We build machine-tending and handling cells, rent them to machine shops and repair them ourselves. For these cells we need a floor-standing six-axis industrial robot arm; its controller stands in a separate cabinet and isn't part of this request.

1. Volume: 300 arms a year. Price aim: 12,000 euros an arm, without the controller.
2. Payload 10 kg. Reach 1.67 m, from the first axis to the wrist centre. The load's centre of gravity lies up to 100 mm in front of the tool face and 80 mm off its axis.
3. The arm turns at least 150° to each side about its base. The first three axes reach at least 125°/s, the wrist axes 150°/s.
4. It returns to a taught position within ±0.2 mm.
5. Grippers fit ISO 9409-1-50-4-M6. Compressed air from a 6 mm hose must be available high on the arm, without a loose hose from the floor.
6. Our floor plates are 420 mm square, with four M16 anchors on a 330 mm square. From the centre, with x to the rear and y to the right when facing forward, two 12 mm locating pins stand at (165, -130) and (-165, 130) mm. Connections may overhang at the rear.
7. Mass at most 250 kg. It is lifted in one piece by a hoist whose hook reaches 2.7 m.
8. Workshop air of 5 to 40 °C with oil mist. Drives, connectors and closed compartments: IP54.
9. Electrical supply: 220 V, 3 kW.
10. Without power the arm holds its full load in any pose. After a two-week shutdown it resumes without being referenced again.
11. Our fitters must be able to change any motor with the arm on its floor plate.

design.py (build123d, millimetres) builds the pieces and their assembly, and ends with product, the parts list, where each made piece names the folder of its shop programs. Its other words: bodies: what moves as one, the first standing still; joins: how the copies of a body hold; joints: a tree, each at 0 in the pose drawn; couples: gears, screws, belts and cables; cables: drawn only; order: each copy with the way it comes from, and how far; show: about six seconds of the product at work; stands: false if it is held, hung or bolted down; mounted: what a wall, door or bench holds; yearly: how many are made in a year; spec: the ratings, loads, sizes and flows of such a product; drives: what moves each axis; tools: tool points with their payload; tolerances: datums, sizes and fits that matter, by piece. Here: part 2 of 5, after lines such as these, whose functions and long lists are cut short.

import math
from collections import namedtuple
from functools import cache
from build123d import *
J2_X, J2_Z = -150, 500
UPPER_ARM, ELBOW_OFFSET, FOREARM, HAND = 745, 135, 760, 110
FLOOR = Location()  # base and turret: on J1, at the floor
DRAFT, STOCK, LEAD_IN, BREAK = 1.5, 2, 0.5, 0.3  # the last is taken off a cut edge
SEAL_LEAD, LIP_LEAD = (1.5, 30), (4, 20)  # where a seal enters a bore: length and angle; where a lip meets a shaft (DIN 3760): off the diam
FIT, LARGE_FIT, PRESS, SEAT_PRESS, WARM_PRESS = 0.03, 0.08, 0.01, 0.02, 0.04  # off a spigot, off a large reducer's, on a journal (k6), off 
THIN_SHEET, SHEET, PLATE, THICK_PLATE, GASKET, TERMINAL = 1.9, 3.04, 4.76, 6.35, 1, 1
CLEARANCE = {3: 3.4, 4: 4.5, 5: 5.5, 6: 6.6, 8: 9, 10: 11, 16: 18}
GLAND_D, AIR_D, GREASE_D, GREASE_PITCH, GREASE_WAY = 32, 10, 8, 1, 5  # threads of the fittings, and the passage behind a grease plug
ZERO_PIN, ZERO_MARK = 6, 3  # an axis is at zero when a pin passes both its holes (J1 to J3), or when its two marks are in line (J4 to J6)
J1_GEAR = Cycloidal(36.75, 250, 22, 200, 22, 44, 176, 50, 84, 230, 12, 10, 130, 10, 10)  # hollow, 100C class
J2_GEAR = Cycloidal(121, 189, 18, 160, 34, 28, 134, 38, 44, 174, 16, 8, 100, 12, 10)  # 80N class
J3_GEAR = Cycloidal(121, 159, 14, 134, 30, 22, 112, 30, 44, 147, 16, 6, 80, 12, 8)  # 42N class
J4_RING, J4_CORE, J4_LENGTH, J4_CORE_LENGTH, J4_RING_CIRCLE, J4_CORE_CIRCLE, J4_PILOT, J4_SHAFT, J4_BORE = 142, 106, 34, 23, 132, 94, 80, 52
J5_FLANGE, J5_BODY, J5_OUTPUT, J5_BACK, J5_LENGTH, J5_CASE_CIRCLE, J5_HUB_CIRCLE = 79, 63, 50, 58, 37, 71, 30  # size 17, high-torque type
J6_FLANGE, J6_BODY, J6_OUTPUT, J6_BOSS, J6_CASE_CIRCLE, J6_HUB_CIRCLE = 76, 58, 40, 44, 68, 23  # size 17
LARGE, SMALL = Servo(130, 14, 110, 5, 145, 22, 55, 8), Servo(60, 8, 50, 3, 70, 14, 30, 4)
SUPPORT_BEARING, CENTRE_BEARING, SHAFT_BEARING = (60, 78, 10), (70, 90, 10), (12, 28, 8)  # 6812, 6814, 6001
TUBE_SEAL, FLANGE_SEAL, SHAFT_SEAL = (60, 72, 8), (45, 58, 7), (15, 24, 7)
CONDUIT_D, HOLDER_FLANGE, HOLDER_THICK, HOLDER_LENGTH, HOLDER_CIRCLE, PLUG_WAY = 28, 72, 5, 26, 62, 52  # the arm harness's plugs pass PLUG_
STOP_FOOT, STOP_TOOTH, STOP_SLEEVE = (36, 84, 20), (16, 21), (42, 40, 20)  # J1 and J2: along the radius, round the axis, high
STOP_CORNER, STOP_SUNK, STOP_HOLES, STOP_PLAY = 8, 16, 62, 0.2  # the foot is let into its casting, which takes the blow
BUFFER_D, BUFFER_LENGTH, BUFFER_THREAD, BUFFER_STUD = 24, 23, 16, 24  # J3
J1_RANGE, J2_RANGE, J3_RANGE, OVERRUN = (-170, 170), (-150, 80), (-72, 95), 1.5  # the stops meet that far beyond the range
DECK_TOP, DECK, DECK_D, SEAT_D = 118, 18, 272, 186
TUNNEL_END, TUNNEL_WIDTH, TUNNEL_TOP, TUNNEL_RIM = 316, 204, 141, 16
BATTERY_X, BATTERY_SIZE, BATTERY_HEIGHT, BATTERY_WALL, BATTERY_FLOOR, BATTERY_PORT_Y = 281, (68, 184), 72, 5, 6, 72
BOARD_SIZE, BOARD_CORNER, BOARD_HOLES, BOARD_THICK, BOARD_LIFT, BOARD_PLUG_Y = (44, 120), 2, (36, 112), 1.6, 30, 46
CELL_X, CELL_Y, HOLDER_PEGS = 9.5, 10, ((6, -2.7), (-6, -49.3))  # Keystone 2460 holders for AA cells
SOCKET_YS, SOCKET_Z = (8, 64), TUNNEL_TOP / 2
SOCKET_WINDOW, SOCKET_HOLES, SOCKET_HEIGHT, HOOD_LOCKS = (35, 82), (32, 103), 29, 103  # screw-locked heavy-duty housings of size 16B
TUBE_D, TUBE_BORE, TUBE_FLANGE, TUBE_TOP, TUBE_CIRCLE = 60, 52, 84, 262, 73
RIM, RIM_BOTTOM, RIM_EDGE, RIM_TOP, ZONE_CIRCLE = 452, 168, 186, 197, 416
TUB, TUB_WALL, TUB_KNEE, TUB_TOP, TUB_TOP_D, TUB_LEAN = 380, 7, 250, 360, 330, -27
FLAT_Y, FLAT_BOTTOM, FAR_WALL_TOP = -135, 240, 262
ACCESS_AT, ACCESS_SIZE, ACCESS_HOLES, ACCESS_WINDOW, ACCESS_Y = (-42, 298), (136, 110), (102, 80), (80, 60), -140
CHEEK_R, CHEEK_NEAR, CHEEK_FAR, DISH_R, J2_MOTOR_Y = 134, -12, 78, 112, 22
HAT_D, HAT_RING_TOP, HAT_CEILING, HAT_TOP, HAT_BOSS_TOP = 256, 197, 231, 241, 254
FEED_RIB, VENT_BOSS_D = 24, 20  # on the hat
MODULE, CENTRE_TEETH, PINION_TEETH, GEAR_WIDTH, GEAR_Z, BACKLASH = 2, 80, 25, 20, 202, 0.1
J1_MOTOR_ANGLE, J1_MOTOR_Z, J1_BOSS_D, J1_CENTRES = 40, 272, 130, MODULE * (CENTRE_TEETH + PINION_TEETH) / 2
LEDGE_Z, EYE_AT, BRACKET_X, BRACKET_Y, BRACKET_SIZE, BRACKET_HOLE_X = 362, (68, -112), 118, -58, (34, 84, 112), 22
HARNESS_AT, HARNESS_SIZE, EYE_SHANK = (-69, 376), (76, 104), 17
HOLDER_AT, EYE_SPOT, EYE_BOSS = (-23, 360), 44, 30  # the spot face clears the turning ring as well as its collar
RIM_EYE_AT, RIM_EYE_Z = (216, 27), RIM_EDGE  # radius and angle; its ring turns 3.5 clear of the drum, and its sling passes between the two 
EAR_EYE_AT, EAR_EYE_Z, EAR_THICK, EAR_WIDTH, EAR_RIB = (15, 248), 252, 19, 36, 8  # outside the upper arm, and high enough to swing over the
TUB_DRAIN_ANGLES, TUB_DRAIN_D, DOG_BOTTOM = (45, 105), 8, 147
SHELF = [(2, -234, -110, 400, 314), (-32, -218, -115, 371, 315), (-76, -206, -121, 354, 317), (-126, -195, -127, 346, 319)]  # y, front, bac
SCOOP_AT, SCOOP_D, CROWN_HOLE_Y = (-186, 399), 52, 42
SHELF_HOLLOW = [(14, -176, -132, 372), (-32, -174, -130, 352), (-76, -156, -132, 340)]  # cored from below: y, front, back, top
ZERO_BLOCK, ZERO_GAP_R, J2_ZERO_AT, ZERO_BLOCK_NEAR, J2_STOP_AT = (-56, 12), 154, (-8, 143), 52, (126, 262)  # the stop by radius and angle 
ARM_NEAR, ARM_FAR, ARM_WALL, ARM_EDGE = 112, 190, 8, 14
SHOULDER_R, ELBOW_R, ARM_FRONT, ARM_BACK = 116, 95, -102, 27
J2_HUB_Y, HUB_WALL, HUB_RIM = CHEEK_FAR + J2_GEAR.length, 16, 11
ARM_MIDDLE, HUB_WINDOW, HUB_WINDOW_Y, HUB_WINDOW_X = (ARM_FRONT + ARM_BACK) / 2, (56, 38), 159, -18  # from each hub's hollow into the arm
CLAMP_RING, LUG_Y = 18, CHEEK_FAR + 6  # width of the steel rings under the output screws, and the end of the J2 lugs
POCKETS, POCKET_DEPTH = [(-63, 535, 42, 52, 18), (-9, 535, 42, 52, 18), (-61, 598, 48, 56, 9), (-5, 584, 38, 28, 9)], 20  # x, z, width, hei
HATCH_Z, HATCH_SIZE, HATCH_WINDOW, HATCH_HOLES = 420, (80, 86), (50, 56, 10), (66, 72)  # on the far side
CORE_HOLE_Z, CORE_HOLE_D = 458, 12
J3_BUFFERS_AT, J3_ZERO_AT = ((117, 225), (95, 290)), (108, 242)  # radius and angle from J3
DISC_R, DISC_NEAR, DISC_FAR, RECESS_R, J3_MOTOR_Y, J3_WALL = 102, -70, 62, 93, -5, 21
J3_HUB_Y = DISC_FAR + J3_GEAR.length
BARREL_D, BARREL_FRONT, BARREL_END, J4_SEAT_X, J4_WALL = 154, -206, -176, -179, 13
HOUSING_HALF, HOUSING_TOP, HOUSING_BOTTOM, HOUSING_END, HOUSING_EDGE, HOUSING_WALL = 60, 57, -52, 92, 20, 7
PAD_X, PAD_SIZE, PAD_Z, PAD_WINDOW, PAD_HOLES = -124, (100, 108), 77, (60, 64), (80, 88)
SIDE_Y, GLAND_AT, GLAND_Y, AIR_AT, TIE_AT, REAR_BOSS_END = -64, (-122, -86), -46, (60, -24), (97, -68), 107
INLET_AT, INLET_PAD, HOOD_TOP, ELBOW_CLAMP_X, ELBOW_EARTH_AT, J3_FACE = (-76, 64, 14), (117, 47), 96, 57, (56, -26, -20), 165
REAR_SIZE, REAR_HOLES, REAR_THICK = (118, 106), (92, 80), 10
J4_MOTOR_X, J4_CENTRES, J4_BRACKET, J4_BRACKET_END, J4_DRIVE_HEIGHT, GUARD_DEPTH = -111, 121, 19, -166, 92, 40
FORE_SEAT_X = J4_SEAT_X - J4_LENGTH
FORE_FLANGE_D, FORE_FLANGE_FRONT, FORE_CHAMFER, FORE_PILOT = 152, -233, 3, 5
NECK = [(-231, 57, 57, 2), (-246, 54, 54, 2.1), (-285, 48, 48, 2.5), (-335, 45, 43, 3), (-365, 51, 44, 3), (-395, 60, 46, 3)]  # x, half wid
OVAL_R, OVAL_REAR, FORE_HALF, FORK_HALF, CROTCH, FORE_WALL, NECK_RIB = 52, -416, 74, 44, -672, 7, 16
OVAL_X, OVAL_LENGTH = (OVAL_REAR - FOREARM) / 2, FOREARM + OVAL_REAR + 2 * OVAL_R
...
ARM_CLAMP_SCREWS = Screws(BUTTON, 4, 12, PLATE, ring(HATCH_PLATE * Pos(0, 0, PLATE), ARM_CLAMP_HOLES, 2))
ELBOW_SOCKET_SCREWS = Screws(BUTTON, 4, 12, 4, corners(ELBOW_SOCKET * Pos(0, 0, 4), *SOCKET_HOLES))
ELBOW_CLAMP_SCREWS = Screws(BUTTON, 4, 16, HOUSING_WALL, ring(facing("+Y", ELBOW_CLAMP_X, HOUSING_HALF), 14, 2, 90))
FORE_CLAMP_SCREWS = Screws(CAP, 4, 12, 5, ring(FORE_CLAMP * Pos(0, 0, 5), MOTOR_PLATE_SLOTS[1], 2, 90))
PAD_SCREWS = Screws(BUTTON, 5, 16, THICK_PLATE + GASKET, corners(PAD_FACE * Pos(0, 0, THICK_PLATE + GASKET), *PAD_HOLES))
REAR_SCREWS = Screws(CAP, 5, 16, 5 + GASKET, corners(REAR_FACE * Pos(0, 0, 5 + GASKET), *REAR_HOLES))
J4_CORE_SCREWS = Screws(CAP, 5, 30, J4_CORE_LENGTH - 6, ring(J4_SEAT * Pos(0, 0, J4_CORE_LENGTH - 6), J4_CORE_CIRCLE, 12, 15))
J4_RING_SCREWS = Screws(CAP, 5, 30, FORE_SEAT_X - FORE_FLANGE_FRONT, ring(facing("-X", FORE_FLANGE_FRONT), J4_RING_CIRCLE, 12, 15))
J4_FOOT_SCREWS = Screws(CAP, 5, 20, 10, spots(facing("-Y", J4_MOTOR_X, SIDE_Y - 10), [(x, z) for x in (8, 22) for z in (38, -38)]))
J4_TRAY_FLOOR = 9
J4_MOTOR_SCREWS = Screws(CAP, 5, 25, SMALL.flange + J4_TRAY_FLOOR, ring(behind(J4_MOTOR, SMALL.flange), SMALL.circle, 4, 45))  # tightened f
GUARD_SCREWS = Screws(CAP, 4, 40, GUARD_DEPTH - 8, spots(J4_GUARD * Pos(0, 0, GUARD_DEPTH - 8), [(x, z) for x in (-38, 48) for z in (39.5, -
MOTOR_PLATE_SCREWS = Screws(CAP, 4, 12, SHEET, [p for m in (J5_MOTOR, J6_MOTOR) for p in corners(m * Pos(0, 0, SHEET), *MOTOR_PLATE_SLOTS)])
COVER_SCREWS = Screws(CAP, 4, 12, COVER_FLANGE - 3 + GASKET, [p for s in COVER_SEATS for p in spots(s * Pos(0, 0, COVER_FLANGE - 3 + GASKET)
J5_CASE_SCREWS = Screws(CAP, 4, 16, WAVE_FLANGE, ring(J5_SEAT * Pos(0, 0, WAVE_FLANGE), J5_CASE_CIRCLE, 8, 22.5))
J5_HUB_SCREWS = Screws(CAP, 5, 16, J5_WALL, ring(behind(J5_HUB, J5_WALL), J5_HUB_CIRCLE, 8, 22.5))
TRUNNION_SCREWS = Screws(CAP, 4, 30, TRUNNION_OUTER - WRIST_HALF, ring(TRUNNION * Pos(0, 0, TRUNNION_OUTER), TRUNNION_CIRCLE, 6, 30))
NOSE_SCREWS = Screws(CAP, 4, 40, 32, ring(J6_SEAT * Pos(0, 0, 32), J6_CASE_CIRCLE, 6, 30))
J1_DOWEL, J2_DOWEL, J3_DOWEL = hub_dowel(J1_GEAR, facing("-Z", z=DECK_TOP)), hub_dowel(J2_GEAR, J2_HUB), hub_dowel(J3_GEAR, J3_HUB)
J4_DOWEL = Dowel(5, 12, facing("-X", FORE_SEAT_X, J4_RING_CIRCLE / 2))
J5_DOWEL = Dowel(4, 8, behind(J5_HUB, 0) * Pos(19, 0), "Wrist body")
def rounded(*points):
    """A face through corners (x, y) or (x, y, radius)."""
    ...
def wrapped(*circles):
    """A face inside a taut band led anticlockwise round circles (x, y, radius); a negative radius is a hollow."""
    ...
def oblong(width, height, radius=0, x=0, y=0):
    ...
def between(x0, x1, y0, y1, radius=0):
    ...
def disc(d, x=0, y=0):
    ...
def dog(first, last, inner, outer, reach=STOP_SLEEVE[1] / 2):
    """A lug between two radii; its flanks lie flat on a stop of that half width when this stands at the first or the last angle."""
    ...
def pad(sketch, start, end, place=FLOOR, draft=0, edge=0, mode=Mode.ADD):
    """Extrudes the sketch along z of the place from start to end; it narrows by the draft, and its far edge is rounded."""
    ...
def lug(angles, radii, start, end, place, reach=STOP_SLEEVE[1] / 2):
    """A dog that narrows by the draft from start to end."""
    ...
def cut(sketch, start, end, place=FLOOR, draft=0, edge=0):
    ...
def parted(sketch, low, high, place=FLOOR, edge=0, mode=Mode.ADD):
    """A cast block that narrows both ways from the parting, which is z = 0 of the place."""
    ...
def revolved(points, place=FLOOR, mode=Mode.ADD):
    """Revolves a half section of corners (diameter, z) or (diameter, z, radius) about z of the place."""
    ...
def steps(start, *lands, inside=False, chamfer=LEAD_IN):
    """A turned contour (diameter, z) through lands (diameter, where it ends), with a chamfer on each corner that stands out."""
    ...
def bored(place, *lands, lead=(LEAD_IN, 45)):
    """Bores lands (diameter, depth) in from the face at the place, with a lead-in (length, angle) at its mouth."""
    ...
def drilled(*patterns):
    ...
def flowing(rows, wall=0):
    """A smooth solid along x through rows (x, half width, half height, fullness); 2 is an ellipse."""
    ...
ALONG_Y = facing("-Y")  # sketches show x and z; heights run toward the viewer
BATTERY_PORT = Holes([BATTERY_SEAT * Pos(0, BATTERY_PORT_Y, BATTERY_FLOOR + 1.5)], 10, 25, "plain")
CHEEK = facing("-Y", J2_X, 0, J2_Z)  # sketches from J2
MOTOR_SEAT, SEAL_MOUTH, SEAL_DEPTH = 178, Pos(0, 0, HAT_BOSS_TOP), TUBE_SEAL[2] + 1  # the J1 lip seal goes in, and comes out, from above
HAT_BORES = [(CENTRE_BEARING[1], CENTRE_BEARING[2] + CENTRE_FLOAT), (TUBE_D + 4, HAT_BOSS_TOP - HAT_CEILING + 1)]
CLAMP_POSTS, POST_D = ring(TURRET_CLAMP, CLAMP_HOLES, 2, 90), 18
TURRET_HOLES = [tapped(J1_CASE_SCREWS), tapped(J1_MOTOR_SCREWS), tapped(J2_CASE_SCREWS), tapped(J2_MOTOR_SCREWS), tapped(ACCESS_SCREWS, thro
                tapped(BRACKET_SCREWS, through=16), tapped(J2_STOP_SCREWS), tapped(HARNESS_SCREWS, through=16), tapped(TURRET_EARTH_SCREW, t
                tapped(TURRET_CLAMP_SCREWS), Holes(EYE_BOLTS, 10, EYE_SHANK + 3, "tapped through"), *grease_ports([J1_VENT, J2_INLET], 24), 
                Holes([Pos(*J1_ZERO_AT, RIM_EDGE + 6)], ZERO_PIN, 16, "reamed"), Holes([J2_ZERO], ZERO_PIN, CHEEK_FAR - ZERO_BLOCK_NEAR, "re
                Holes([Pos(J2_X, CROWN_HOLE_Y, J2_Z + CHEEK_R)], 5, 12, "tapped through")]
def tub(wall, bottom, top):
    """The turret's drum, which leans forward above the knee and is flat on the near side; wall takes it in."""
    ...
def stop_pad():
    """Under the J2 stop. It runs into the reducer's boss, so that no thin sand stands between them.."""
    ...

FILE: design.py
@cache
def turret_casting():
    with BuildPart() as inside:
        add(tub(TUB_WALL, RIM_BOTTOM + TUB_WALL, TUB_TOP + 10))
        cut(between(-TUB / 2, J2_X - 13, -8, CHEEK_FAR - 8), RIM_BOTTOM, 286)  # ties the cheek's leg to the wall
    with BuildPart() as shell:
        add(tub(0, RIM_BOTTOM, TUB_TOP))
        revolved([(TUB - 20, RIM_BOTTOM), (RIM, RIM_BOTTOM), (RIM, RIM_EDGE, 5), (TUB - 1, RIM_TOP, 8), (TUB - 1, RIM_TOP + 10), (TUB - 20, RIM_TOP + 10)])
        pad(disc(HAT_D), RIM_BOTTOM - STOCK, RIM_BOTTOM + 1)
        revolved([(TUB + 4, RIM_BOTTOM - 5), (RIM - 18, RIM_BOTTOM - 5), (RIM - 20, RIM_BOTTOM + 9, 4), (TUB + 6, RIM_BOTTOM + 14, 4)], mode=Mode.SUBTRACT)
        pad(dog(168, 192, TUB / 2 - 2, RIM / 2 - 4, 0), RIM_BOTTOM, RIM_BOTTOM + 15)
        pad(dog(J1_RANGE[1] + 1, 360 + J1_RANGE[0] - 1, TUB / 2 + 1, RIM / 2 - 1), RIM_BOTTOM + 2, DOG_BOTTOM)  # meets the J1 stop both ways
        boss, (x, y), under = EYE_BOSS / 2, EAR_EYE_AT, EAR_EYE_Z - EAR_THICK
        ends = [(*polar(RIM / 2 - 8, RIM_EYE_AT[1] + aside), 7) for aside in (-7, 7)]
        pad(wrapped(ends[0], (*polar(*RIM_EYE_AT), boss), ends[1]), RIM_BOTTOM, RIM_EYE_Z + STOCK, edge=2)  # the rim swells under its eye
        pad(between(TUB / 2 - 2, RIM / 2 - 4, -EYE_SPOT / 2, EYE_SPOT / 2), RIM_BOTTOM, RIM_BOTTOM + 15, Rot(0, 0, RIM_EYE_AT[1]))  # and is solid there
        with BuildPart():  # for the third eye, with a rib down to the rim
            left, right = x - EAR_WIDTH / 2, x + EAR_WIDTH / 2
            pad(rounded((left - 3, TUB / 2 - 14), (right + 3, TUB / 2 - 14), (right, y + boss, 3), (left, y + boss, 3)), under - 3, EAR_EYE_Z + 6)
            pad(rounded((TUB / 2 - 15, under - 2), (y + 20, under + 0.5), (y + 20, EAR_EYE_Z + 1), (TUB / 2 - 15, EAR_EYE_Z + 3.5)), -50, 50, facing("+X"), mode=Mode.INTERSECT)
        pad(rounded((TUB / 2 - 8, RIM_EDGE), (RIM / 2 - 14, RIM_EDGE), (y - 14, under + 2), (TUB / 2 - 8, under + 2)), x - EAR_RIB / 2, x + EAR_RIB / 2, facing("+X"))
        pad(wrapped((146, 298, 24), (118, 340, 12)), 0, 118, ALONG_Y, DRAFT, 8)  # sling horn
        add(inside.part, mode=Mode.SUBTRACT)
        cut(rounded((0, TUB_TOP + 1), (34, FAR_WALL_TOP, 30), (250, FAR_WALL_TOP - 8), (250, 400), (0, 400)), 0, 300, facing("+X"))  # low round the motor
        cut(rounded((0, TUB_TOP + 1), (60, FAR_WALL_TOP, 40), (250, FAR_WALL_TOP - 8), (250, 400), (0, 400)), -300, 0, facing("+X"))  # and where the arm passes
        cut(between(-300, SHELF[-1][2] + 2, -300, 10), SHELF[-1][3] - 8, 400)
    with BuildPart() as cheek:
        outline = wrapped((0, 0, CHEEK_R), (-86, -240, -60), (-14, -317, 11), (85, -317, 11), (150, -110, -50), (134, -3, 11))
        pad(outline, 0, 2 - CHEEK_FAR, CHEEK, DRAFT, 3)
        pad(outline, 0, -CHEEK_NEAR, CHEEK, DRAFT, 9)
        pad(between(*ZERO_BLOCK, 100, ZERO_GAP_R - 2, 4), -CHEEK_FAR + 4, -ZERO_BLOCK_NEAR, CHEEK, DRAFT, 3)
        dish = wrapped((0, 0, DISH_R), (-36, -124, 30), (18, -168, -8), (60, -330, 26), (220, -330, 26), (220, -32, 26), (122, 4, -8))
        cut(dish, -CHEEK_NEAR + 1, -J2_MOTOR_Y + STOCK, CHEEK, 25, 8)
        cut(wrapped((60, -128, 14), (60, -330, 0), (220, -330, 0), (220, -114, 0)), 0, -48, CHEEK)
        cut(rounded((-38, -162, 6), (-18, -196, 30), (-10, -296, 8), (36, -296, 8), (36, -162, 8)), -CHEEK_FAR - 5, -J2_MOTOR_Y - 10, CHEEK, 2, 4)
        revolved([(2 * CHEEK_R - 18, 5), (2 * CHEEK_R - 21, -45, 5), (J2_GEAR.flange + 9, -45, 5), (J2_GEAR.flange + 6, 5)], J2_SEAT, Mode.SUBTRACT)
        pad(disc(J2_GEAR.flange + 10), -44, STOCK, J2_SEAT, DRAFT)
        pad(stop_pad(), -47, STOCK, J2_STOP, DRAFT)
        cut(disc(J2_GEAR.spigot - 2 * STOCK), 5, -J2_GEAR.back - 2, J2_SEAT, DRAFT)
    with BuildPart() as shelf:
        loft([facing("-Y", y=y) * rounded((front, top, 6), (front + 0.45 * (top - 330), under, 6), (back, under, 6), (back, top - 0.3 * (top - 346), 6))
              for y, front, back, top, under in SHELF])
        cut(disc(SCOOP_D, *SCOOP_AT), -SHELF[1][0] + 8, -SHELF[0][0] - 1, ALONG_Y, DRAFT)
    with BuildPart() as body:
        add(shell.part)
        add(cheek.part)
        add(shelf.part)
        loft([facing("-Y", y=y) * between(front, back, SHELF[0][4] - 12, top, 8) for y, front, back, top in SHELF_HOLLOW], ruled=True, mode=Mode.SUBTRACT)
        pad(oblong(ACCESS_SIZE[0] - 2, ACCESS_SIZE[1] - 2, 22), -11, STOCK, ACCESS_FACE)
        cut(oblong(*ACCESS_WINDOW, 12), -20, 10, ACCESS_FACE)
        pad(wrapped((*EYE_AT, 16), (110, -96, 9), (124, -25, 8), (94, -25, 8), (74, -70, -8)), LEDGE_Z - 14, LEDGE_Z + STOCK)
        pad(disc(36), -6, -EYE_SHANK - 2, EYE_BOLTS[0], edge=3)
        # the hat over the J1 reducer
        revolved([(0, RIM_BOTTOM), (HAT_D, RIM_BOTTOM), (HAT_D, HAT_RING_TOP, 4), (J1_GEAR.spigot + 14, HAT_RING_TOP, 4), (J1_GEAR.spigot + 14, HAT_TOP, 8),
                  (108, HAT_TOP, 4), (108, HAT_BOSS_TOP), (0, HAT_BOSS_TOP)])
        # the seal's boss is fed through a rib from the cheek's leg, and feeds the grease vent's boss
        pad(between(-HAT_D / 2, 0, -FEED_RIB / 2, FEED_RIB / 2, 4), HAT_RING_TOP - 4, HAT_BOSS_TOP, Pos(0, FEED_RIB / 2 + CHEEK_NEAR + 4))
        pad(wrapped((0, 0, VENT_BOSS_D / 2), (J1_VENT.position.X, J1_VENT.position.Y, VENT_BOSS_D / 2)), HAT_CEILING, HAT_BOSS_TOP)
        for place in CLAMP_POSTS:
            pad(disc(POST_D), HAT_TOP - J1_MOTOR_Z, 0, place)
        pad(disc(J1_BOSS_D), -STOCK, 22, J1_MOTOR)
        pad(disc(104), 20, J1_MOTOR_Z - RIM_BOTTOM - 2, J1_MOTOR)
        for place in J1_MOTOR_SCREWS.places:
            pad(disc(20), -LARGE.flange + STOCK, -LARGE.flange - 34, place)
        pad(disc(J1_GEAR.spigot - 2 * STOCK), RIM_BOTTOM - 10, HAT_CEILING, edge=5, mode=Mode.SUBTRACT)
        cut(disc(TUBE_D), HAT_CEILING - 1, HAT_BOSS_TOP + 5)
        cut(disc(TUBE_SEAL[1] + 4), HAT_BOSS_TOP, J1_MOTOR_Z + 5)  # the seal's way between the posts
        cut(disc(84), -5, J1_MOTOR_Z - HAT_RING_TOP, J1_MOTOR, edge=4)
        cut(disc(LARGE.spigot - 2 * STOCK), 5, -60, J2_SEAT)
    return body.part


@cache
def turret_faced():
    with BuildPart() as turret:
        add(turret_casting())
        cut(disc(HAT_D + 4), 0, 10, J1_SEAT)
        bored(J1_SEAT, (J1_GEAR.spigot, J1_GEAR.back + 2))
        bored(facing("-Z", z=HAT_CEILING), *HAT_BORES)
        bored(SEAL_MOUTH, (TUBE_SEAL[1], SEAL_DEPTH), lead=SEAL_LEAD)
        cut(disc(LARGE.circle + 22), 0, -5, J1_MOTOR)
        bored(behind(J1_MOTOR, 0), (LARGE.spigot, LARGE.spigot_length + 1))
        cut(between(40, 150, -140, 10), LEDGE_Z, LEDGE_Z + 5)
        cut(disc(J2_GEAR.flange + 12), 0, 5, J2_SEAT)
        cut(stop_pad(), 0, 5, J2_STOP)
        cut(oblong(*STOP_FOOT[:2], STOP_CORNER), 0, -STOP_SUNK, J2_STOP)
        bored(J2_SEAT, (J2_GEAR.spigot, J2_GEAR.back + 1))
        cut(disc(MOTOR_SEAT), 0, -12, J2_MOTOR)
        bored(behind(J2_MOTOR, 0), (LARGE.spigot, CHEEK_FAR - J2_MOTOR_Y))
        cut(oblong(*ACCESS_SIZE), 0, 5, ACCESS_FACE)
        for place in EYE_BOLTS[1:]:
            cut(disc(EYE_SPOT), 0, 12, place)
    return turret.part


def make_turret():
    with BuildPart() as turret:
        add(turret_faced())
        seats = turret.faces().filter_by(Plane.XZ).filter_by_position(Axis.Y, CHEEK_FAR - BREAK, CHEEK_FAR + BREAK)  # of the J2 reducer and its stop
        chamfer([edge for seat in seats for edge in seat.outer_wire().edges()], BREAK)
        drilled(*TURRET_HOLES)
    return turret.part


# ---------------------------------------------------------------- upper arm
ARM_PARTING = facing("+Y", y=150) * Rot(180, 0, 0)  # sketches show x and z; heights run toward the viewer
ARM_ZEROS = Holes([facing("-Y", J2_ZERO_AT[0], LUG_Y, J2_ZERO_AT[1]), facing("-Y", 0, ARM_NEAR, UPPER_ARM) * Pos(*polar(*J3_ZERO_AT))], ZERO_PIN, 12, "reamed")
CORE_HOLE = Holes([facing("-X", ARM_FRONT + 3, ARM_PARTING.position.Y, CORE_HOLE_Z)], CORE_HOLE_D, ARM_WALL + 2, "plain")  # the core's sand is blown out here
ARM_HOLES = [passing(J2_HUB_SCREWS), passing(J3_HUB_SCREWS), tapped(SHOULDER_CAP_SCREWS), tapped(ELBOW_CAP_SCREWS), tapped(ARM_EARTH_SCREW), ARM_ZEROS,
             Holes(J3_BUFFERS, BUFFER_THREAD, BUFFER_STUD + 3, "tapped"), clocked(J2_DOWEL), clocked(J3_DOWEL), *grease_ports(HUB_OUTLETS, HUB_WALL + 1),
             tapped(HATCH_SCREWS, through=ARM_WALL + 2), CORE_HOLE]
HUB_PILOT, HORN_TIP, HORN_HALF, BUFFER_SPOT = 4, 150, 30, 36
LUG_FORWARD, LUG_BACK, LUG_SPAN = J2_STOP_AT[1] + J2_RANGE[0] - OVERRUN, J2_STOP_AT[1] + J2_RANGE[1] + OVERRUN, 36  # where the J2 stop stands as the lugs meet it


def arm_height(y):
    return ARM_PARTING.position.Y - y

@cache
def arm_outside():
    outline = wrapped((0, 0, SHOULDER_R), (ARM_BACK + 240, 244, -240), (ARM_BACK + 172, 562, -170), (0, UPPER_ARM, ELBOW_R), (ARM_FRONT - 900, 260, -900))
    with BuildPart() as body:
        parted(outline, arm_height(ARM_FAR - 1), arm_height(ARM_NEAR), ARM_PARTING, ARM_EDGE)
        for cap, radius in ((SHOULDER_CAP, SHOULDER_R), (ELBOW_CAP, ELBOW_R)):
            pad(disc(2 * radius - 2 * HUB_RIM + 10), -16, STOCK, cap, DRAFT)
        pad(oblong(HATCH_SIZE[0] + 2, HATCH_SIZE[1] + 2, 8), -4, STOCK, HATCH_SEAT, DRAFT)
        pad(disc(J2_GEAR.output + 20), 0, -HUB_PILOT - STOCK - 1, J2_HUB * Pos(0, 0, 1), 3)
        pad(disc(J3_GEAR.output + 22), ARM_NEAR - J3_HUB_Y + 1, -HUB_PILOT - STOCK, J3_HUB, 3)
        pad(between(*ZERO_BLOCK, ZERO_GAP_R, ZERO_GAP_R + 36, 9), arm_height(ARM_NEAR + 8), arm_height(LUG_Y), ARM_PARTING, 3, 4)
        for start, outer in ((LUG_FORWARD - LUG_SPAN, ZERO_GAP_R + 6), (LUG_BACK, HORN_TIP - 3)):  # the J2 lugs
            lug((start, start + LUG_SPAN), (J2_STOP_AT[0] - 19, outer), arm_height(ARM_NEAR + 8), arm_height(LUG_Y), ARM_PARTING)
        parted(between(100, HORN_TIP + STOCK, -HORN_HALF, HORN_HALF, 4), -8, arm_height(ARM_NEAR + 2), ARM_PARTING, 3)  # a horn under the second
        pad(between(-26, 12, UPPER_ARM - 140, UPPER_ARM - 122, 4), arm_height(ARM_NEAR + 8), arm_height(ARM_NEAR - 22), ARM_PARTING, 3, 3)  # a small block below the elbow
        for place in J3_BUFFERS:
            pad(disc(BUFFER_SPOT - 2), ARM_NEAR - 12 - ARM_PARTING.position.Y, STOCK, place, DRAFT)
        for x, z, width, height, corner in POCKETS:
            cut(oblong(width, height, corner, x, z), arm_height(ARM_NEAR - 0.5), arm_height(ARM_NEAR + POCKET_DEPTH), ARM_PARTING, 4, 5)
        cut(disc(2 * SHOULDER_R - 2 * HUB_RIM - 16), STOCK + 1, J2_HUB_Y + HUB_WALL + STOCK - ARM_FAR, SHOULDER_CAP, DRAFT, 8)
        cut(disc(2 * ELBOW_R - 2 * HUB_RIM - 16), STOCK + 1, ARM_NEAR + 12 - ARM_FAR, ELBOW_CAP, DRAFT, 8)
        cut(disc(J3_GEAR.hub_circle + 28), ARM_NEAR + 13 - ARM_FAR, J3_HUB_Y + HUB_WALL + STOCK - ARM_FAR, ELBOW_CAP, DRAFT, 3)
    return body.part


@cache
def arm_room():
    """The cable way between the hubs, with a window into each.."""
    front, back = ARM_FRONT + ARM_WALL + 2, ARM_BACK - ARM_WALL - 1
    outline = rounded((front - 5, 66, 6), (-40, 106, 60), (44, 106, 6), (back + 1, 190, 120), (back, 596, 60), (back + 14, 650, 5),
                      (-30, 652, 40), (front + 4, 700, 4), (front, 200, 100))
    with BuildPart() as room:
        parted(outline, arm_height(ARM_FAR - 1 - ARM_WALL), arm_height(ARM_NEAR + ARM_WALL), ARM_PARTING, 3.5)
        cut(between(-120, 60, 502, 720, 8), 60, arm_height(ARM_NEAR + POCKET_DEPTH + ARM_WALL), ARM_PARTING)
        cut(between(-48, 44, 90, ZERO_GAP_R + 18, 8), 60, arm_height(ARM_NEAR + 22), ARM_PARTING)  # leaves a thick wall under the J2 lug
        for start, end in ((60, 130), (UPPER_ARM - 110, UPPER_ARM - 50)):
            pad(oblong(*HUB_WINDOW, 10, HUB_WINDOW_X, HUB_WINDOW_Y), start, end)
    return room.part


@cache
def arm_faced():
    with BuildPart() as arm:
        add(arm_outside())
        add(arm_room(), mode=Mode.SUBTRACT)
        for gear, hub, cap in ((J2_GEAR, J2_HUB, SHOULDER_CAP), (J3_GEAR, J3_HUB, ELBOW_CAP)):
            cut(disc(2 * SHOULDER_R), 0, 5, cap)
            cut(disc(gear.output + 24), 0, 5, behind(hub, HUB_PILOT))
            bored(behind(hub, HUB_PILOT), (gear.output, HUB_PILOT))
            cut(disc(gear.hub_circle + 20), HUB_WALL, HUB_WALL + 5, hub)
        for place in J3_BUFFERS:
            cut(disc(BUFFER_SPOT), 0, 5, place)
        cut(oblong(HATCH_SIZE[0] + 6, HATCH_SIZE[1] + 6), 0, 5, HATCH_SEAT)
        cut(oblong(*HATCH_WINDOW), 0, -ARM_WALL - 3, HATCH_SEAT)
        cut(between(HORN_TIP, HORN_TIP + 10, -HORN_HALF - 5, HORN_HALF + 5), -20, 50, ARM_PARTING)  # where the casting was gated
    return arm.part


def make_upper_arm():
    with BuildPart() as arm:
        add(arm_faced())
        seats = arm.faces().filter_by(Plane.XZ).group_by(Axis.Y)[-1]  # of the caps and the hatch
        chamfer([edge for seat in seats for edge in seat.outer_wire().edges()], BREAK)
        drilled(*ARM_HOLES)
    return arm.part


# ---------------------------------------------------------------- elbow housing
DISC = facing("-Y", 0, 0, -ELBOW_OFFSET)
SIDE_PAD = (J4_MOTOR_X - J4_BRACKET - GUARD_DEPTH - 2, J4_MOTOR_X + 32)
J3_ZERO, EAR_DEPTH = DISC * Pos(*polar(*J3_ZERO_AT)), 44
ELBOW_HOLES = [tapped(J3_CASE_SCREWS), tapped(J3_MOTOR_SCREWS), tapped(J4_CORE_SCREWS, through=J4_WALL + 1), tapped(PAD_SCREWS), tapped(REAR_SCREWS),
               tapped(J4_FOOT_SCREWS, through=18), *grease_ports([J3_INLET], 20), Holes([AIR_OUTLET], AIR_D, 18, "tapped through"),
               tapped(ELBOW_SOCKET_SCREWS, through=12), passing(ELBOW_CLAMP_SCREWS), tapped(ELBOW_EARTH_SCREW),
               Holes([J3_ZERO], ZERO_PIN, EAR_DEPTH + 1, "reamed"), zero_mark(BARREL_FRONT + 7, 0, BARREL_D / 2),
               Holes([facing("-Y", TIE_AT[0], GLAND_Y + 2, TIE_AT[1])], 5, 10, "tapped")]  # the last takes a tie for the tool's hose
GLAND_HOLES = Holes([GLAND], GLAND_D, 12, "tapped through")
LUG_DOWN, LUG_UP = J3_BUFFERS_AT[0][1] + J3_RANGE[0] - OVERRUN, J3_BUFFERS_AT[1][1] + J3_RANGE[1] + OVERRUN  # where the J3 buffers stand as the lugs meet them


@cache
def elbow_outside():
    with BuildPart() as body:
        slope = HOUSING_HALF * math.tan(math.radians(DRAFT))
        section = rounded((0, HOUSING_TOP + slope), *[(side * HOUSING_HALF, z, HOUSING_EDGE) for side, z in ((-1, HOUSING_TOP), (-1, HOUSING_BOTTOM))],
                          (0, HOUSING_BOTTOM - slope), *[(side * HOUSING_HALF, z, HOUSING_EDGE) for side, z in ((1, HOUSING_BOTTOM), (1, HOUSING_TOP))])
        pad(section, BARREL_END, HOUSING_END + STOCK, facing("+X"))
        revolved([(0, BARREL_FRONT - STOCK), (BARREL_D, BARREL_FRONT - STOCK), (BARREL_D, BARREL_END + 8, 30), (100, BARREL_END + 62), (0, BARREL_END + 62)], facing("+X"))
        pad(disc(2 * DISC_R + 2), 0, -DISC_NEAR, DISC, DRAFT, 3)
        pad(disc(2 * DISC_R + 2), 0, -DISC_FAR - STOCK, DISC, DRAFT, 1.5)
        gusset = rounded((-172, -30, 10), (-172, -72, 10), (-112, -134, 30), (-94, -164, 10), (60, -160, 10), (94, -84, 12), (86, -30, 10))
        parted(gusset, GLAND_Y + 2, -GLAND_Y - 2, ALONG_Y, 7)
        parted(rounded((70, -110, 6), (REAR_BOSS_END, -76, 12), (REAR_BOSS_END, -48, 8), (70, -48, 6)), GLAND_Y + 2, -GLAND_Y - 2, ALONG_Y, 5)
        pad(disc(GLAND_D + 14), -9, STOCK, GLAND, 3)
        pad(oblong(*INLET_PAD[::-1], 5), -8, STOCK, ELBOW_SOCKET, DRAFT)
        parted(oblong(PAD_SIZE[0] + 2, 44, 2, PAD_X, PAD_Z + STOCK + 2 - 22), -PAD_SIZE[1] / 2, PAD_SIZE[1] / 2, ALONG_Y)
        pad(between(*SIDE_PAD, -J4_DRIVE_HEIGHT / 2 - 2, J4_DRIVE_HEIGHT / 2 + 2, 4), 30, -SIDE_Y + STOCK, ALONG_Y, DRAFT)
        pad(wrapped((AIR_AT[0], 0, 11), (*AIR_AT, 10)), HOUSING_TOP - 5, AIR_OUTLET.position.Z + STOCK)
        for angles, radii, root in (((LUG_DOWN - 34, LUG_DOWN), (98, 131), 30), ((LUG_UP, LUG_UP + 50), (84, DISC_R - 1), DISC_FAR - 2)):  # the J3 lugs
            lug(angles, radii, -root, 15 - ARM_NEAR, DISC, BUFFER_D / 2)
        pad(disc(18), 0, -EAR_DEPTH, J3_ZERO, DRAFT, 2)
        cut(disc(2 * RECESS_R + 2), -DISC_NEAR + 1, -J3_MOTOR_Y + STOCK, DISC, DRAFT, 3)
    return body.part


@cache
def elbow_room():
    """Round the J4 pulley, back to the rear cover and down to the gland."""
    inner, collar = HOUSING_HALF - HOUSING_WALL, J4_SEAT_X + J4_WALL + 8  # the collar behind the J4 seat keeps its section all round, so that one riser feeds it
    along = facing("+X")
    with BuildPart() as room:
        pad(between(-inner, inner, HOUSING_BOTTOM + HOUSING_WALL, HOUSING_TOP - HOUSING_WALL, HOUSING_EDGE - HOUSING_WALL), collar, HOUSING_END - 18, along)
        pad(rounded((-158, -30), (-158, -72, 10), (-112, -120, 6), (-70, -30)), GLAND_Y + 10, -GLAND_Y - 10, ALONG_Y)
        cut(disc(2 * DISC_R - 2), -100, 100, DISC)
        pad(between(-38, 38, -28, 42, 14), 0, HOUSING_END + 14, along)
        pad(disc(J4_CORE_CIRCLE + 12), J4_SEAT_X + J4_WALL, collar, along)
        pad(disc(J4_PILOT - 2 * STOCK), J4_SEAT_X + J4_WALL + 5, J4_SEAT_X - STOCK, along)
        pad(disc(J4_RING - STOCK), J4_SEAT_X - STOCK, BARREL_FRONT - 14, along)
        pad(oblong(*PAD_WINDOW, 10), -30, 14, PAD_FACE)
        pad(oblong(22, 74, 6, J4_MOTOR_X - PULLEY_END + 4), 40, -SIDE_Y + 22, ALONG_Y, DRAFT)
        pad(oblong(SOCKET_WINDOW[0] + 1, SOCKET_WINDOW[1] + 1, 3), -14, 22, ELBOW_SOCKET, DRAFT)
        cut(between(-30, 10, -10, 10, 4), 0, -24, EARTH_SEATS[3])  # leaves a boss for the earth screw
    return room.part


@cache
def grease_room():
    """Between the J3 reducer's seat and the motor's."""
    far, near, wide, motor = J3_GEAR.spigot - 2 * STOCK, LARGE.spigot - 2 * STOCK, 2 * (DISC_R - HOUSING_WALL), J3_MOTOR_Y - DISC_FAR
    with BuildPart() as room:
        revolved([(0, 26), (far - 4, 26), (far, STOCK), (far, -J3_WALL, 3), (wide, -J3_WALL, 6), (wide, motor + J3_WALL, 6), (near, motor + J3_WALL),
                  (near, motor - STOCK), (near - 4, motor - 26), (0, motor - 26)], J3_SEAT)
        cut(disc(18), 0, -17, J3_INLET, edge=3)
    return room.part


def make_elbow_housing():
    with BuildPart() as housing:
        add(elbow_outside())
        add([elbow_room(), grease_room()], mode=Mode.SUBTRACT)
        cut(disc(BARREL_D + 10), 0, 5, facing("-X", BARREL_FRONT))
        bored(facing("-X", BARREL_FRONT), (J4_RING + 2, J4_SEAT_X - BARREL_FRONT))
        bored(J4_SEAT, (J4_PILOT, J4_WALL + 1))
        cut(between(-70, 70, -REAR_SIZE[1] / 2 - 4, 65), 0, 20, REAR_FACE)
        cut(oblong(120, 130), 0, 8, PAD_FACE)
        cut(between(AIR_AT[0] - 15, AIR_AT[0] + 15, -40, 15), AIR_OUTLET.position.Z, AIR_OUTLET.position.Z + 5)
        cut(between(SIDE_PAD[0] - 2, SIDE_PAD[1] + 2, -J4_DRIVE_HEIGHT / 2 - 4, J4_DRIVE_HEIGHT / 2 + 4), -SIDE_Y, -SIDE_Y + 16, ALONG_Y)
        cut(disc(J3_FACE), 0, 5, J3_SEAT)
        cut(oblong(*INLET_PAD[::-1]), 0, 5, ELBOW_SOCKET)
        bored(J3_SEAT, (J3_GEAR.spigot, J3_GEAR.back + 1))
        cut(disc(MOTOR_SEAT), 0, -12, J3_MOTOR)
        bored(behind(J3_MOTOR, 0), (LARGE.spigot, J3_WALL + 1))
        cut(disc(GLAND_D + 16), 0, 5, GLAND)
        drilled(*ELBOW_HOLES, GLAND_HOLES)
    return housing.part


# ---------------------------------------------------------------- forearm
FORE_HOLES = [passing(J4_RING_SCREWS), tapped(COVER_SCREWS), tapped(MOTOR_PLATE_SCREWS, through=12), tapped(J5_CASE_SCREWS, through=12),
              tapped(FORE_CLAMP_SCREWS, through=12), clocked(J4_DOWEL), zero_mark(FORE_SEAT_X - 5, 0, FORE_FLANGE_D / 2), zero_mark(-FOREARM, BAY_Y - 5, OVAL_R)]
FORE_BACK_FACE = J4_RING_CIRCLE - 11  # inside the heads of the flange's screws


def oval(radius):
    return oblong(OVAL_LENGTH - 2 * (OVAL_R - radius), 2 * radius, radius)


@cache
def forearm_outside():
    side, tip, rear = FORE_HALF + STOCK + 1.5, -FOREARM - OVAL_R - 8, OVAL_REAR + OVAL_R + 8
    fork = rounded((rear, side), (tip, side), (tip, FORK_HALF), (CROTCH, FORK_HALF, 10), (CROTCH, -FORK_HALF, 10), (tip, -FORK_HALF), (tip, -side), (rear, -side))
    with BuildPart() as flange:
        front, back = FORE_FLANGE_FRONT - 10, FORE_SEAT_X + FORE_PILOT + 10
        revolved([(0, front), (FORE_FLANGE_D - 20 - 2 * FORE_CHAMFER, front), (FORE_FLANGE_D, FORE_FLANGE_FRONT + FORE_CHAMFER), (FORE_FLANGE_D, back), (0, back)], facing("+X"))
        parted(between(FORE_FLANGE_FRONT - 2 * STOCK, FORE_SEAT_X + FORE_PILOT + 2 * STOCK, -90, 90), -90, 90, mode=Mode.INTERSECT)
    with BuildPart() as body:
        pad(oval(OVAL_R), -90, 90, facing("-Y", OVAL_X))
        parted(fork, -OVAL_R - 2, OVAL_R + 2, mode=Mode.INTERSECT)
        add(flowing(NECK))
        parted(rounded((NECK[0][0] + 6, 54), (NECK[-1][0], 64), (NECK[-1][0], -64), (NECK[0][0] + 6, -54)), -NECK_RIB / 2, NECK_RIB / 2, edge=5)
        add(flange.part)
        # The neck's root is coned, so that back-facing the screws' seat leaves no square edge.
        revolved([(0, 0), (FORE_BACK_FACE + 4 * STOCK + 1, 0), (FORE_BACK_FACE - 8 * STOCK + 1, 6 * STOCK), (0, 6 * STOCK)], facing("-X", FORE_FLANGE_FRONT))
    return body.part


@cache
def forearm_room():
    """The motor bay, the belt bays in both sides and the way through the neck.."""
    with BuildPart() as room:
        pad(between(CROTCH + FORE_WALL + 1, OVAL_REAR + 24, FORE_WALL - OVAL_R, OVAL_R - FORE_WALL, 14), -FORK_HALF, FORK_HALF, ALONG_Y)
        add(flowing(NECK, FORE_WALL))
        pad(disc(96), NECK[0][0] - 1, FORE_SEAT_X + 33, facing("+X"))
        pad(oblong(*WINDOW_SIZE, 8, WINDOW_X), -BAY_Y - 4, BAY_Y + 4, ALONG_Y)
        for seat in COVER_SEATS:
            pad(oval(BAY_R - STOCK), BAY_Y + STOCK - FORE_HALF, 10, seat)
    return room.part


def make_forearm():
    with BuildPart() as forearm:
        add(forearm_outside())
        add(forearm_room(), mode=Mode.SUBTRACT)
        for seat in COVER_SEATS:
            cut(oblong(OVAL_LENGTH + 10, 2 * OVAL_R + 10), 0, 8, seat)
            cut(oval(BAY_R), 0, BAY_Y - FORE_HALF, seat)
        bored(J5_SEAT, (J5_BODY, BAY_Y - FORK_HALF + 1))
        bored(facing("+Y", -FOREARM, BAY_Y), (SUPPORT_BEARING[1] - WARM_PRESS, BAY_Y - FORK_HALF + 1))
        cut(disc(FORE_FLANGE_D + 10), 0, 8, facing("+X", FORE_SEAT_X + FORE_PILOT))
        bored(facing("+X", FORE_SEAT_X + FORE_PILOT), (J4_RING, FORE_PILOT))
        revolved([(FORE_BACK_FACE, 0), (FORE_FLANGE_D + 4, 0), (FORE_FLANGE_D + 4, 5), (FORE_BACK_FACE, 5)], facing("-X", FORE_FLANGE_FRONT), Mode.SUBTRACT)
        drilled(*FORE_HOLES)
    return forearm.part


COVER_HOLES = [Holes(spots(Pos(0, 0, COVER_FLANGE - 3), COVER_POINTS), CLEARANCE[4], COVER_FLANGE, "plain")]
COVER_SPOT = 8


@cache
def cover_casting():
    with BuildPart() as cover:
        pad(oval(OVAL_R), -STOCK, COVER_FLANGE, draft=3, edge=2.5)
        pad(oval(COVER_SCREW_R - 2), COVER_FLANGE - 1, COVER_HEIGHT, draft=8, edge=13)
        cut(oval(COVER_SCREW_R - 2 - COVER_WALL + 0.5), -STOCK, COVER_HEIGHT - COVER_WALL, draft=6, edge=9)
    return cover.part


def make_forearm_cover():
    with BuildPart() as cover:
        add(cover_casting())
        cut(oblong(OVAL_LENGTH + 10, 2 * OVAL_R + 10), 0, -5)
        for place in COVER_HOLES[0].places:
            cut(disc(COVER_SPOT), 0, COVER_HEIGHT, place)
        drilled(*COVER_HOLES)
    return cover.part


# ---------------------------------------------------------------- wrist body
WRIST_HOLES = [passing(J5_HUB_SCREWS), tapped(TRUNNION_SCREWS), tapped(NOSE_SCREWS), clocked(J5_DOWEL), zero_mark(0, WRIST_HALF - 10, WRIST_TAIL + 1),
               *grease_ports(MITRE_PORTS, 26)]


@cache
def wrist_casting():
    with BuildPart() as body:
        pad(oblong(2 * WRIST_HALF + 2 * STOCK + 5, WRIST_HEIGHT + 1, 26), WRIST_FRONT - STOCK, WRIST_TAIL + 5, facing("+X"), DRAFT)
        side = wrapped((0, 0, WRIST_TAIL), (-40, 40, 10), (-70, 50, 0), (-70, -50, 0), (-40, -40, 10))
        pad(side, -60, 60, ALONG_Y, mode=Mode.INTERSECT)
    return body.part


def make_wrist_body():
    with BuildPart() as wrist:
        add(wrist_casting())
        for face in (facing("-Y", y=-WRIST_HALF), facing("+Y", y=WRIST_HALF), facing("-X", WRIST_FRONT)):
            cut(oblong(200, 200), 0, 10, face)
        bored(facing("-Y", y=-WRIST_HALF), (J5_OUTPUT, WRIST_HALF + J5_HUB_Y))
        bored(facing("+Y", y=WRIST_HALF), (TRUNNION_SPIGOT, WRIST_HALF - J5_HUB_Y - J5_WALL))
        bored(facing("-X", WRIST_FRONT), (J6_FLANGE + 0.5, J6_SEAT_X - WRIST_FRONT))
        bored(J6_SEAT, (J6_BOSS, J6_DEPTH))
        drilled(*WRIST_HOLES)
    return wrist.part


# ---------------------------------------------------------------- battery box
BATTERY_HOLES = [passing(BATTERY_SCREWS, BATTERY_SEAT), tapped(LID_SCREWS, BATTERY_SEAT), tapped(BOARD_SCREWS, BATTERY_SEAT),
                 BATTERY_PORT._replace(places=[BATTERY_SEAT.inverse() * p for p in BATTERY_PORT.places], depth=BATTERY_FLOOR + 2)]
SCREW_SPOT, BOARD_SPOT = 12, 16


@cache
def battery_casting():
    width, length = (size - 2 * BATTERY_WALL - 3 for size in BATTERY_SIZE)
    with BuildPart() as box:
        pad(oblong(*BATTERY_SIZE, 7), -STOCK, BATTERY_HEIGHT + STOCK, draft=DRAFT)
        with BuildSketch(mode=Mode.PRIVATE) as mouth:
            add(oblong(width, length, 3))
            with Locations([(p.position.X, p.position.Y) for p in BATTERY_HOLES[1].places]):
                Circle(6, mode=Mode.SUBTRACT)
            fillet(mouth.vertices().filter_by(lambda v: min((Vector(v) - Vector(p.position.X, p.position.Y)).length for p in BATTERY_HOLES[1].places) < 6.1), 2.5)
        cut(mouth.face(), BATTERY_HEIGHT + STOCK, BATTERY_FLOOR + 1.5, draft=DRAFT, edge=2)
        for place in BATTERY_HOLES[2].places:
            pad(oblong(15, 10, 4, math.copysign(3, place.position.X)), BATTERY_FLOOR - BOARD_LIFT, STOCK, place, DRAFT)
    return box.part


def make_battery_box():
    with BuildPart() as box:
        add(battery_casting())
        cut(oblong(200, 200), 0, -5)
        cut(oblong(200, 200), BATTERY_HEIGHT, BATTERY_HEIGHT + 5)
        for holes, d in ((BATTERY_HOLES[0], SCREW_SPOT), (BATTERY_HOLES[2], BOARD_SPOT)):
            for place in holes.places:
                cut(disc(d), 0, 4, place)
        drilled(*BATTERY_HOLES)
    return box.part


# ---------------------------------------------------------------- pieces cut from sheet
def flat(outline, thickness, *patterns, windows=()):
    with BuildPart() as sheet:
        with BuildSketch():
            add(outline)
            for window in windows:
                add(window, mode=Mode.SUBTRACT)
            for holes in patterns:
                with Locations([(p.position.X, p.position.Y) for p in holes.places]):
                    Circle(holes.d / 2, mode=Mode.SUBTRACT)
        extrude(amount=thickness)
    return sheet.part


def slot(d, travel, place):
    return oblong(d + travel, d, d / 2, place.position.X, place.position.Y)


CONNECTOR_SIZE = (TUNNEL_WIDTH - 2, TUNNEL_TOP - 2)
CONNECTOR_PLATE = CONNECTOR_FACE * Pos(0, 0, GASKET)

CONNECTOR_TAPPED = [tapped(SOCKET_SCREWS, CONNECTOR_PLATE, PLATE), Holes([CONNECTOR_PLATE.inverse() * p for p in (AIR_INLET, DRAIN_PORT)], AIR_D, PLATE, "tapped through"),
                    Holes([CONNECTOR_PLATE.inverse() * p for p in PILLARS], 5, PLATE, "tapped through")]
HARNESS_TAPPED = [tapped(TURRET_HOLDER_SCREWS, HARNESS_SEAT, PLATE)]
CAP_TAPPED = [tapped(holder_screws(Pos(0, 0, PLATE)), through=PLATE)]
NUT_PLATE = J4_MOTOR * Pos(0, 0, J4_TRAY_FLOOR)
NUT_PLATE_TAPPED = [tapped(J4_MOTOR_SCREWS, NUT_PLATE, PLATE)]
BELT_TRAVEL = 4


def make_connector_plate():
    windows = [oblong(*SOCKET_WINDOW, 3, y) for y in SOCKET_YS]
    return flat(oblong(*CONNECTOR_SIZE, 4), PLATE, passing(CONNECTOR_SCREWS, CONNECTOR_PLATE), *CONNECTOR_TAPPED, windows=windows)


def make_connector_gasket():
    window = oblong(TUNNEL_WIDTH - 2 * TUNNEL_RIM - 2, TUNNEL_TOP - 2 * TUNNEL_RIM - 2, 10)
    return flat(oblong(*CONNECTOR_SIZE, 4), GASKET, passing(CONNECTOR_SCREWS, CONNECTOR_FACE), windows=[window])


LID_SIZE = [size - 3 for size in BATTERY_SIZE]


def make_battery_lid():
    return flat(oblong(*LID_SIZE, 5), SHEET, passing(LID_SCREWS, BATTERY_LID))


def make_box_gasket():
    port = BATTERY_PORT._replace(places=[BATTERY_PAD.inverse() * p for p in BATTERY_PORT.places])
    return flat(oblong(*BATTERY_SIZE, 7), GASKET, passing(BATTERY_SCREWS, BATTERY_PAD), port)


def make_lid_gasket():
    width, length = (size - 2 * BATTERY_WALL for size in LID_SIZE)
    return flat(oblong(*LID_SIZE, 5), GASKET, passing(LID_SCREWS, BATTERY_LID), windows=[oblong(width, length, 27)])


def make_battery_board():
    pegs = Holes(spots(FLOOR, [(side * CELL_X + x, CELL_Y + y) for side in (1, -1) for x, y in HOLDER_PEGS]), 2.6, BOARD_THICK, "plain")
    return flat(oblong(*BOARD_SIZE, BOARD_CORNER), BOARD_THICK, Holes(corners(FLOOR, *BOARD_HOLES), 3.2, BOARD_THICK, "plain"), pegs)


def make_access_plate():
    return flat(oblong(ACCESS_SIZE[0] - 2, ACCESS_SIZE[1] - 2, 22), SHEET, passing(ACCESS_SCREWS, ACCESS_FACE))


def make_harness_plate():
    """Keeps the cables off the cheek's cast edge, and carries the shoulder conduit's holder over a notch."""
    (x, y), (u, v), half = (size / 2 for size in HARNESS_SIZE), (HOLDER_AT[k] - HARNESS_AT[k] for k in (0, 1)), HOLDER_CIRCLE / 2
    outline = rounded((x, y, 8), (-x, y, 8), (-x, 36 - y, 20), (28 - x, -y, 20), (u + half, -y, 6), (u + half, v + half, 6), (x, v + half, 6))
    notch = between(u - CONDUIT_D / 2 - 1, u + 2 * half, v - CONDUIT_D / 2 - 1, v + CONDUIT_D / 2 + 1, CONDUIT_D / 2 + 1)
    return flat(outline, PLATE, passing(HARNESS_SCREWS, HARNESS_SEAT), *HARNESS_TAPPED, Holes(corners(Pos(-8, -16), 20, 28), 6, PLATE, "plain"), windows=[notch])


def make_shoulder_cap():
    return flat(disc(2 * SHOULDER_R - 2 * HUB_RIM + 7), PLATE, passing(SHOULDER_CAP_SCREWS, SHOULDER_CAP), *CAP_TAPPED, windows=[disc(PLUG_WAY)])


def make_elbow_cap():
    return flat(disc(2 * ELBOW_R - 2 * HUB_RIM + 7), PLATE, passing(ELBOW_CAP_SCREWS, ELBOW_CAP), *CAP_TAPPED, windows=[disc(PLUG_WAY)])


def make_arm_hatch():  # carries the harness's clamp
    return flat(oblong(*HATCH_SIZE, 7), PLATE, passing(HATCH_SCREWS, HATCH_SEAT), passing(ARM_CLAMP_SCREWS, HATCH_SEAT))


def make_shoulder_gasket():
    window = disc(2 * SHOULDER_R - 2 * HUB_RIM - 16)
    return flat(disc(2 * SHOULDER_R - 2 * HUB_RIM + 7), GASKET, passing(SHOULDER_CAP_SCREWS, SHOULDER_CAP), windows=[window])


def make_elbow_gasket():
    window = disc(2 * ELBOW_R - 2 * HUB_RIM - 16)
    return flat(disc(2 * ELBOW_R - 2 * HUB_RIM + 7), GASKET, passing(ELBOW_CAP_SCREWS, ELBOW_CAP), windows=[window])


def make_hatch_gasket():
    return flat(oblong(*HATCH_SIZE, 7), GASKET, passing(HATCH_SCREWS, HATCH_SEAT), windows=[oblong(*HATCH_WINDOW)])


def make_clamp_ring(gear):  # spreads the load of the output screws' heads over the aluminium
    holes = Holes(ring(FLOOR, gear.hub_circle, gear.hub_count), CLEARANCE[gear.hub_d], PLATE, "plain")
    return flat(disc(gear.hub_circle + CLAMP_RING), PLATE, holes, windows=[disc(gear.hub_circle - CLAMP_RING - 4)])


def make_stop_sleeve():  # 90 Shore A, stretched over the stop's tooth
    return flat(oblong(*STOP_SLEEVE[:2], 4), STOP_SLEEVE[2], windows=[oblong(STOP_FOOT[0] - 0.8, STOP_TOOTH[0] - 0.8, 1)])


TOP_SIZE = (PAD_SIZE[0] + 6, PAD_SIZE[1] + 8)


def make_top_plate():
    return flat(oblong(*TOP_SIZE, 5), THICK_PLATE, passing(PAD_SCREWS, PAD_FACE))


def make_top_gasket():
    return flat(oblong(PAD_SIZE[0], PAD_SIZE[1] - 2, 3), GASKET, passing(PAD_SCREWS, PAD_FACE), windows=[oblong(*PAD_WINDOW, 10)])


def make_rear_gasket():
    return flat(oblong(*REAR_SIZE, REAR_CORNER), GASKET, passing(REAR_SCREWS, REAR_FACE), windows=[oblong(78, 78, 14, 0, 2)])


def make_guard_gasket():  # self-adhesive foam on the guard's open end, drawn as squeezed
    _, height, lid = GUARD_ROOM
    return flat(between(0, GUARD_DEPTH, -J4_DRIVE_HEIGHT / 2, J4_DRIVE_HEIGHT / 2), GUARD_GAP, windows=[between(-1, GUARD_DEPTH - lid, -height / 2, height / 2)])


def make_nut_plate():  # slides in the J4 bracket's tray with the motor
    return flat(oblong(SMALL.frame + 2, SMALL.frame + 2, 7), PLATE, *NUT_PLATE_TAPPED, windows=[disc(PULLEY_HUB + 8)])


def make_cover_gasket():
    return flat(oval(OVAL_R), GASKET, *COVER_HOLES, windows=[oval(BAY_R - 0.5)])


def make_motor_plate():
    slots = [slot(CLEARANCE[4], BELT_TRAVEL, p) for p in corners(FLOOR, *MOTOR_PLATE_SLOTS)]
    holes = Holes(ring(FLOOR, SMALL.circle, 4, 45), CLEARANCE[5], SHEET, "plain")
    return flat(oblong(*MOTOR_PLATE, 4), SHEET, holes, windows=[disc(SMALL.spigot + 0.3), *slots])


def make_pulley_flange():  # holds the pulley on its shaft and the belt on the pulley
    return flat(disc(PULLEY_FLANGE), THIN_SHEET, windows=[disc(CLEARANCE[5])])


def make_shaft_washer():
    return flat(disc(16), THIN_SHEET, windows=[disc(CLEARANCE[5])])


def make_pinion_washer():
    return flat(disc(30), PLATE, windows=[disc(CLEARANCE[6])])


BRACKET_BEND = 3


def make_plug_bracket():
    """An angle on the turret's ledge; its outer corner is the origin."""
    foot, width, height = BRACKET_SIZE
    with BuildPart() as bracket:
        pad(rounded((0, 0, BRACKET_BEND + SHEET), (0, height), (-SHEET, height), (-SHEET, SHEET, BRACKET_BEND), (-foot, SHEET), (-foot, 0)), -width / 2, width / 2, ALONG_Y)
        fillet(bracket.edges().filter_by(Axis.X).group_by(Axis.Z)[-1] + bracket.edges().filter_by(Axis.Z).group_by(Axis.X)[0], 5)
        drilled(*[passing(pattern, BRACKET_SEAT) for pattern in (BRACKET_SCREWS, TURRET_EARTH_SCREW, JUNCTION_SCREWS)])
    return bracket.part


# ---------------------------------------------------------------- milled pieces
STOP_BLOCK_HOLES, REAR_COVER = passing(stop_screws(Pos(0, 0, STOP_SUNK))), REAR_FACE * Pos(0, 0, GASKET)
REAR_COVER_HOLES = passing(REAR_SCREWS, REAR_COVER)
REAR_CORNER, REAR_EDGE, COUNTERBORE = 20, 4, {4: 8, 5: 10, 10: 17}


def stop_foot(more=0):
    return oblong(STOP_FOOT[0] - STOP_PLAY + 2 * more, STOP_FOOT[1] - STOP_PLAY + 2 * more, STOP_CORNER + 0.5 + more)


def make_stop_block():
    with BuildPart() as block:
        pad(stop_foot(), 0, STOP_FOOT[2])
        pad(oblong(STOP_FOOT[0] - STOP_PLAY, STOP_TOOTH[0]), STOP_FOOT[2], STOP_FOOT[2] + STOP_TOOTH[1])
        for place in STOP_BLOCK_HOLES.places:
            cut(disc(COUNTERBORE[10]), 0, STOP_FOOT[2], place)
        drilled(STOP_BLOCK_HOLES)
    return block.part


def make_rear_cover():
    with BuildPart() as cover:
        pad(oblong(*REAR_SIZE, REAR_CORNER), 0, REAR_THICK, edge=REAR_EDGE)
        for place in REAR_COVER_HOLES.places:
            cut(disc(COUNTERBORE[5]), 0, REAR_THICK, place)
        drilled(REAR_COVER_HOLES)
    return cover.part


J4_DRIVE = (J4_BRACKET_END + J4_CENTRES, SIDE_Y + J4_CENTRES)  # from the motor's axis, outward and to the housing
J4_FOOT, J4_TRAY, GUARD_ROOM = (10, 30), (70, 66, 7), (5, 68, 4)
GUARD_STRIP, GUARD_GAP = 3, 2  # the guard's foam strip as bought, and the gap that it is pressed into
J4_BRACKET_HOLES = [passing(J4_FOOT_SCREWS, J4_MOTOR), tapped(GUARD_SCREWS, J4_MOTOR)]
GUARD_HOLES = [passing(GUARD_SCREWS, J4_GUARD)]


def drive_outline(beyond=0):
    outer, inner, half = J4_DRIVE[0], J4_DRIVE[1] + beyond, J4_DRIVE_HEIGHT / 2
    return rounded((inner, half), (outer, half, 5), (outer, -half, 5), (inner, -half))


def make_j4_bracket():
    with BuildPart() as bracket:
        pad(drive_outline(), 0, J4_BRACKET)
        pad(between(J4_DRIVE[1] - J4_FOOT[0], J4_DRIVE[1], -J4_DRIVE_HEIGHT / 2, J4_DRIVE_HEIGHT / 2), 0, -J4_FOOT[1])
        cut(oblong(*J4_TRAY), J4_TRAY_FLOOR, J4_BRACKET)
        cut(slot(SMALL.spigot + 0.2, BELT_TRAVEL, FLOOR), 0, J4_BRACKET)
        for place in ring(FLOOR, SMALL.circle, 4, 45):
            cut(slot(CLEARANCE[5], BELT_TRAVEL, place), 0, J4_BRACKET)
        drilled(*J4_BRACKET_HOLES)
    return bracket.part


def guard_room():
    wall, height, _ = GUARD_ROOM
    return between(J4_DRIVE[0] + wall, J4_DRIVE[1] + 20, -height / 2, height / 2, 12)


def make_j4_guard():
    with BuildPart() as guard:
        pad(drive_outline(-GUARD_GAP), 0, GUARD_DEPTH)
        cut(guard_room(), 0, GUARD_DEPTH - GUARD_ROOM[2])
        for place in GUARD_HOLES[0].places:
            cut(disc(COUNTERBORE[4]), 0, GUARD_DEPTH, place)
        drilled(*GUARD_HOLES)
    return guard.part


# ---------------------------------------------------------------- turned pieces, along z
Turning = namedtuple("Turning", "outside inside")


def pitch_d(teeth):
    return teeth * BELT_PITCH / math.pi


def tip_d(teeth):
    return round(pitch_d(teeth) - BELT_BACK, 2)


def hollow(start, *lands):
    return steps(start, *lands, inside=True)


TEETH_START, TUBE_LENGTH = PULLEY_END - PULLEY_FACE, TUBE_TOP - DECK_TOP + DECK
PINION_TEETH_AT = (J1_MOTOR_Z - GEAR_Z - GEAR_WIDTH - 1, J1_MOTOR_Z - GEAR_Z + 1)
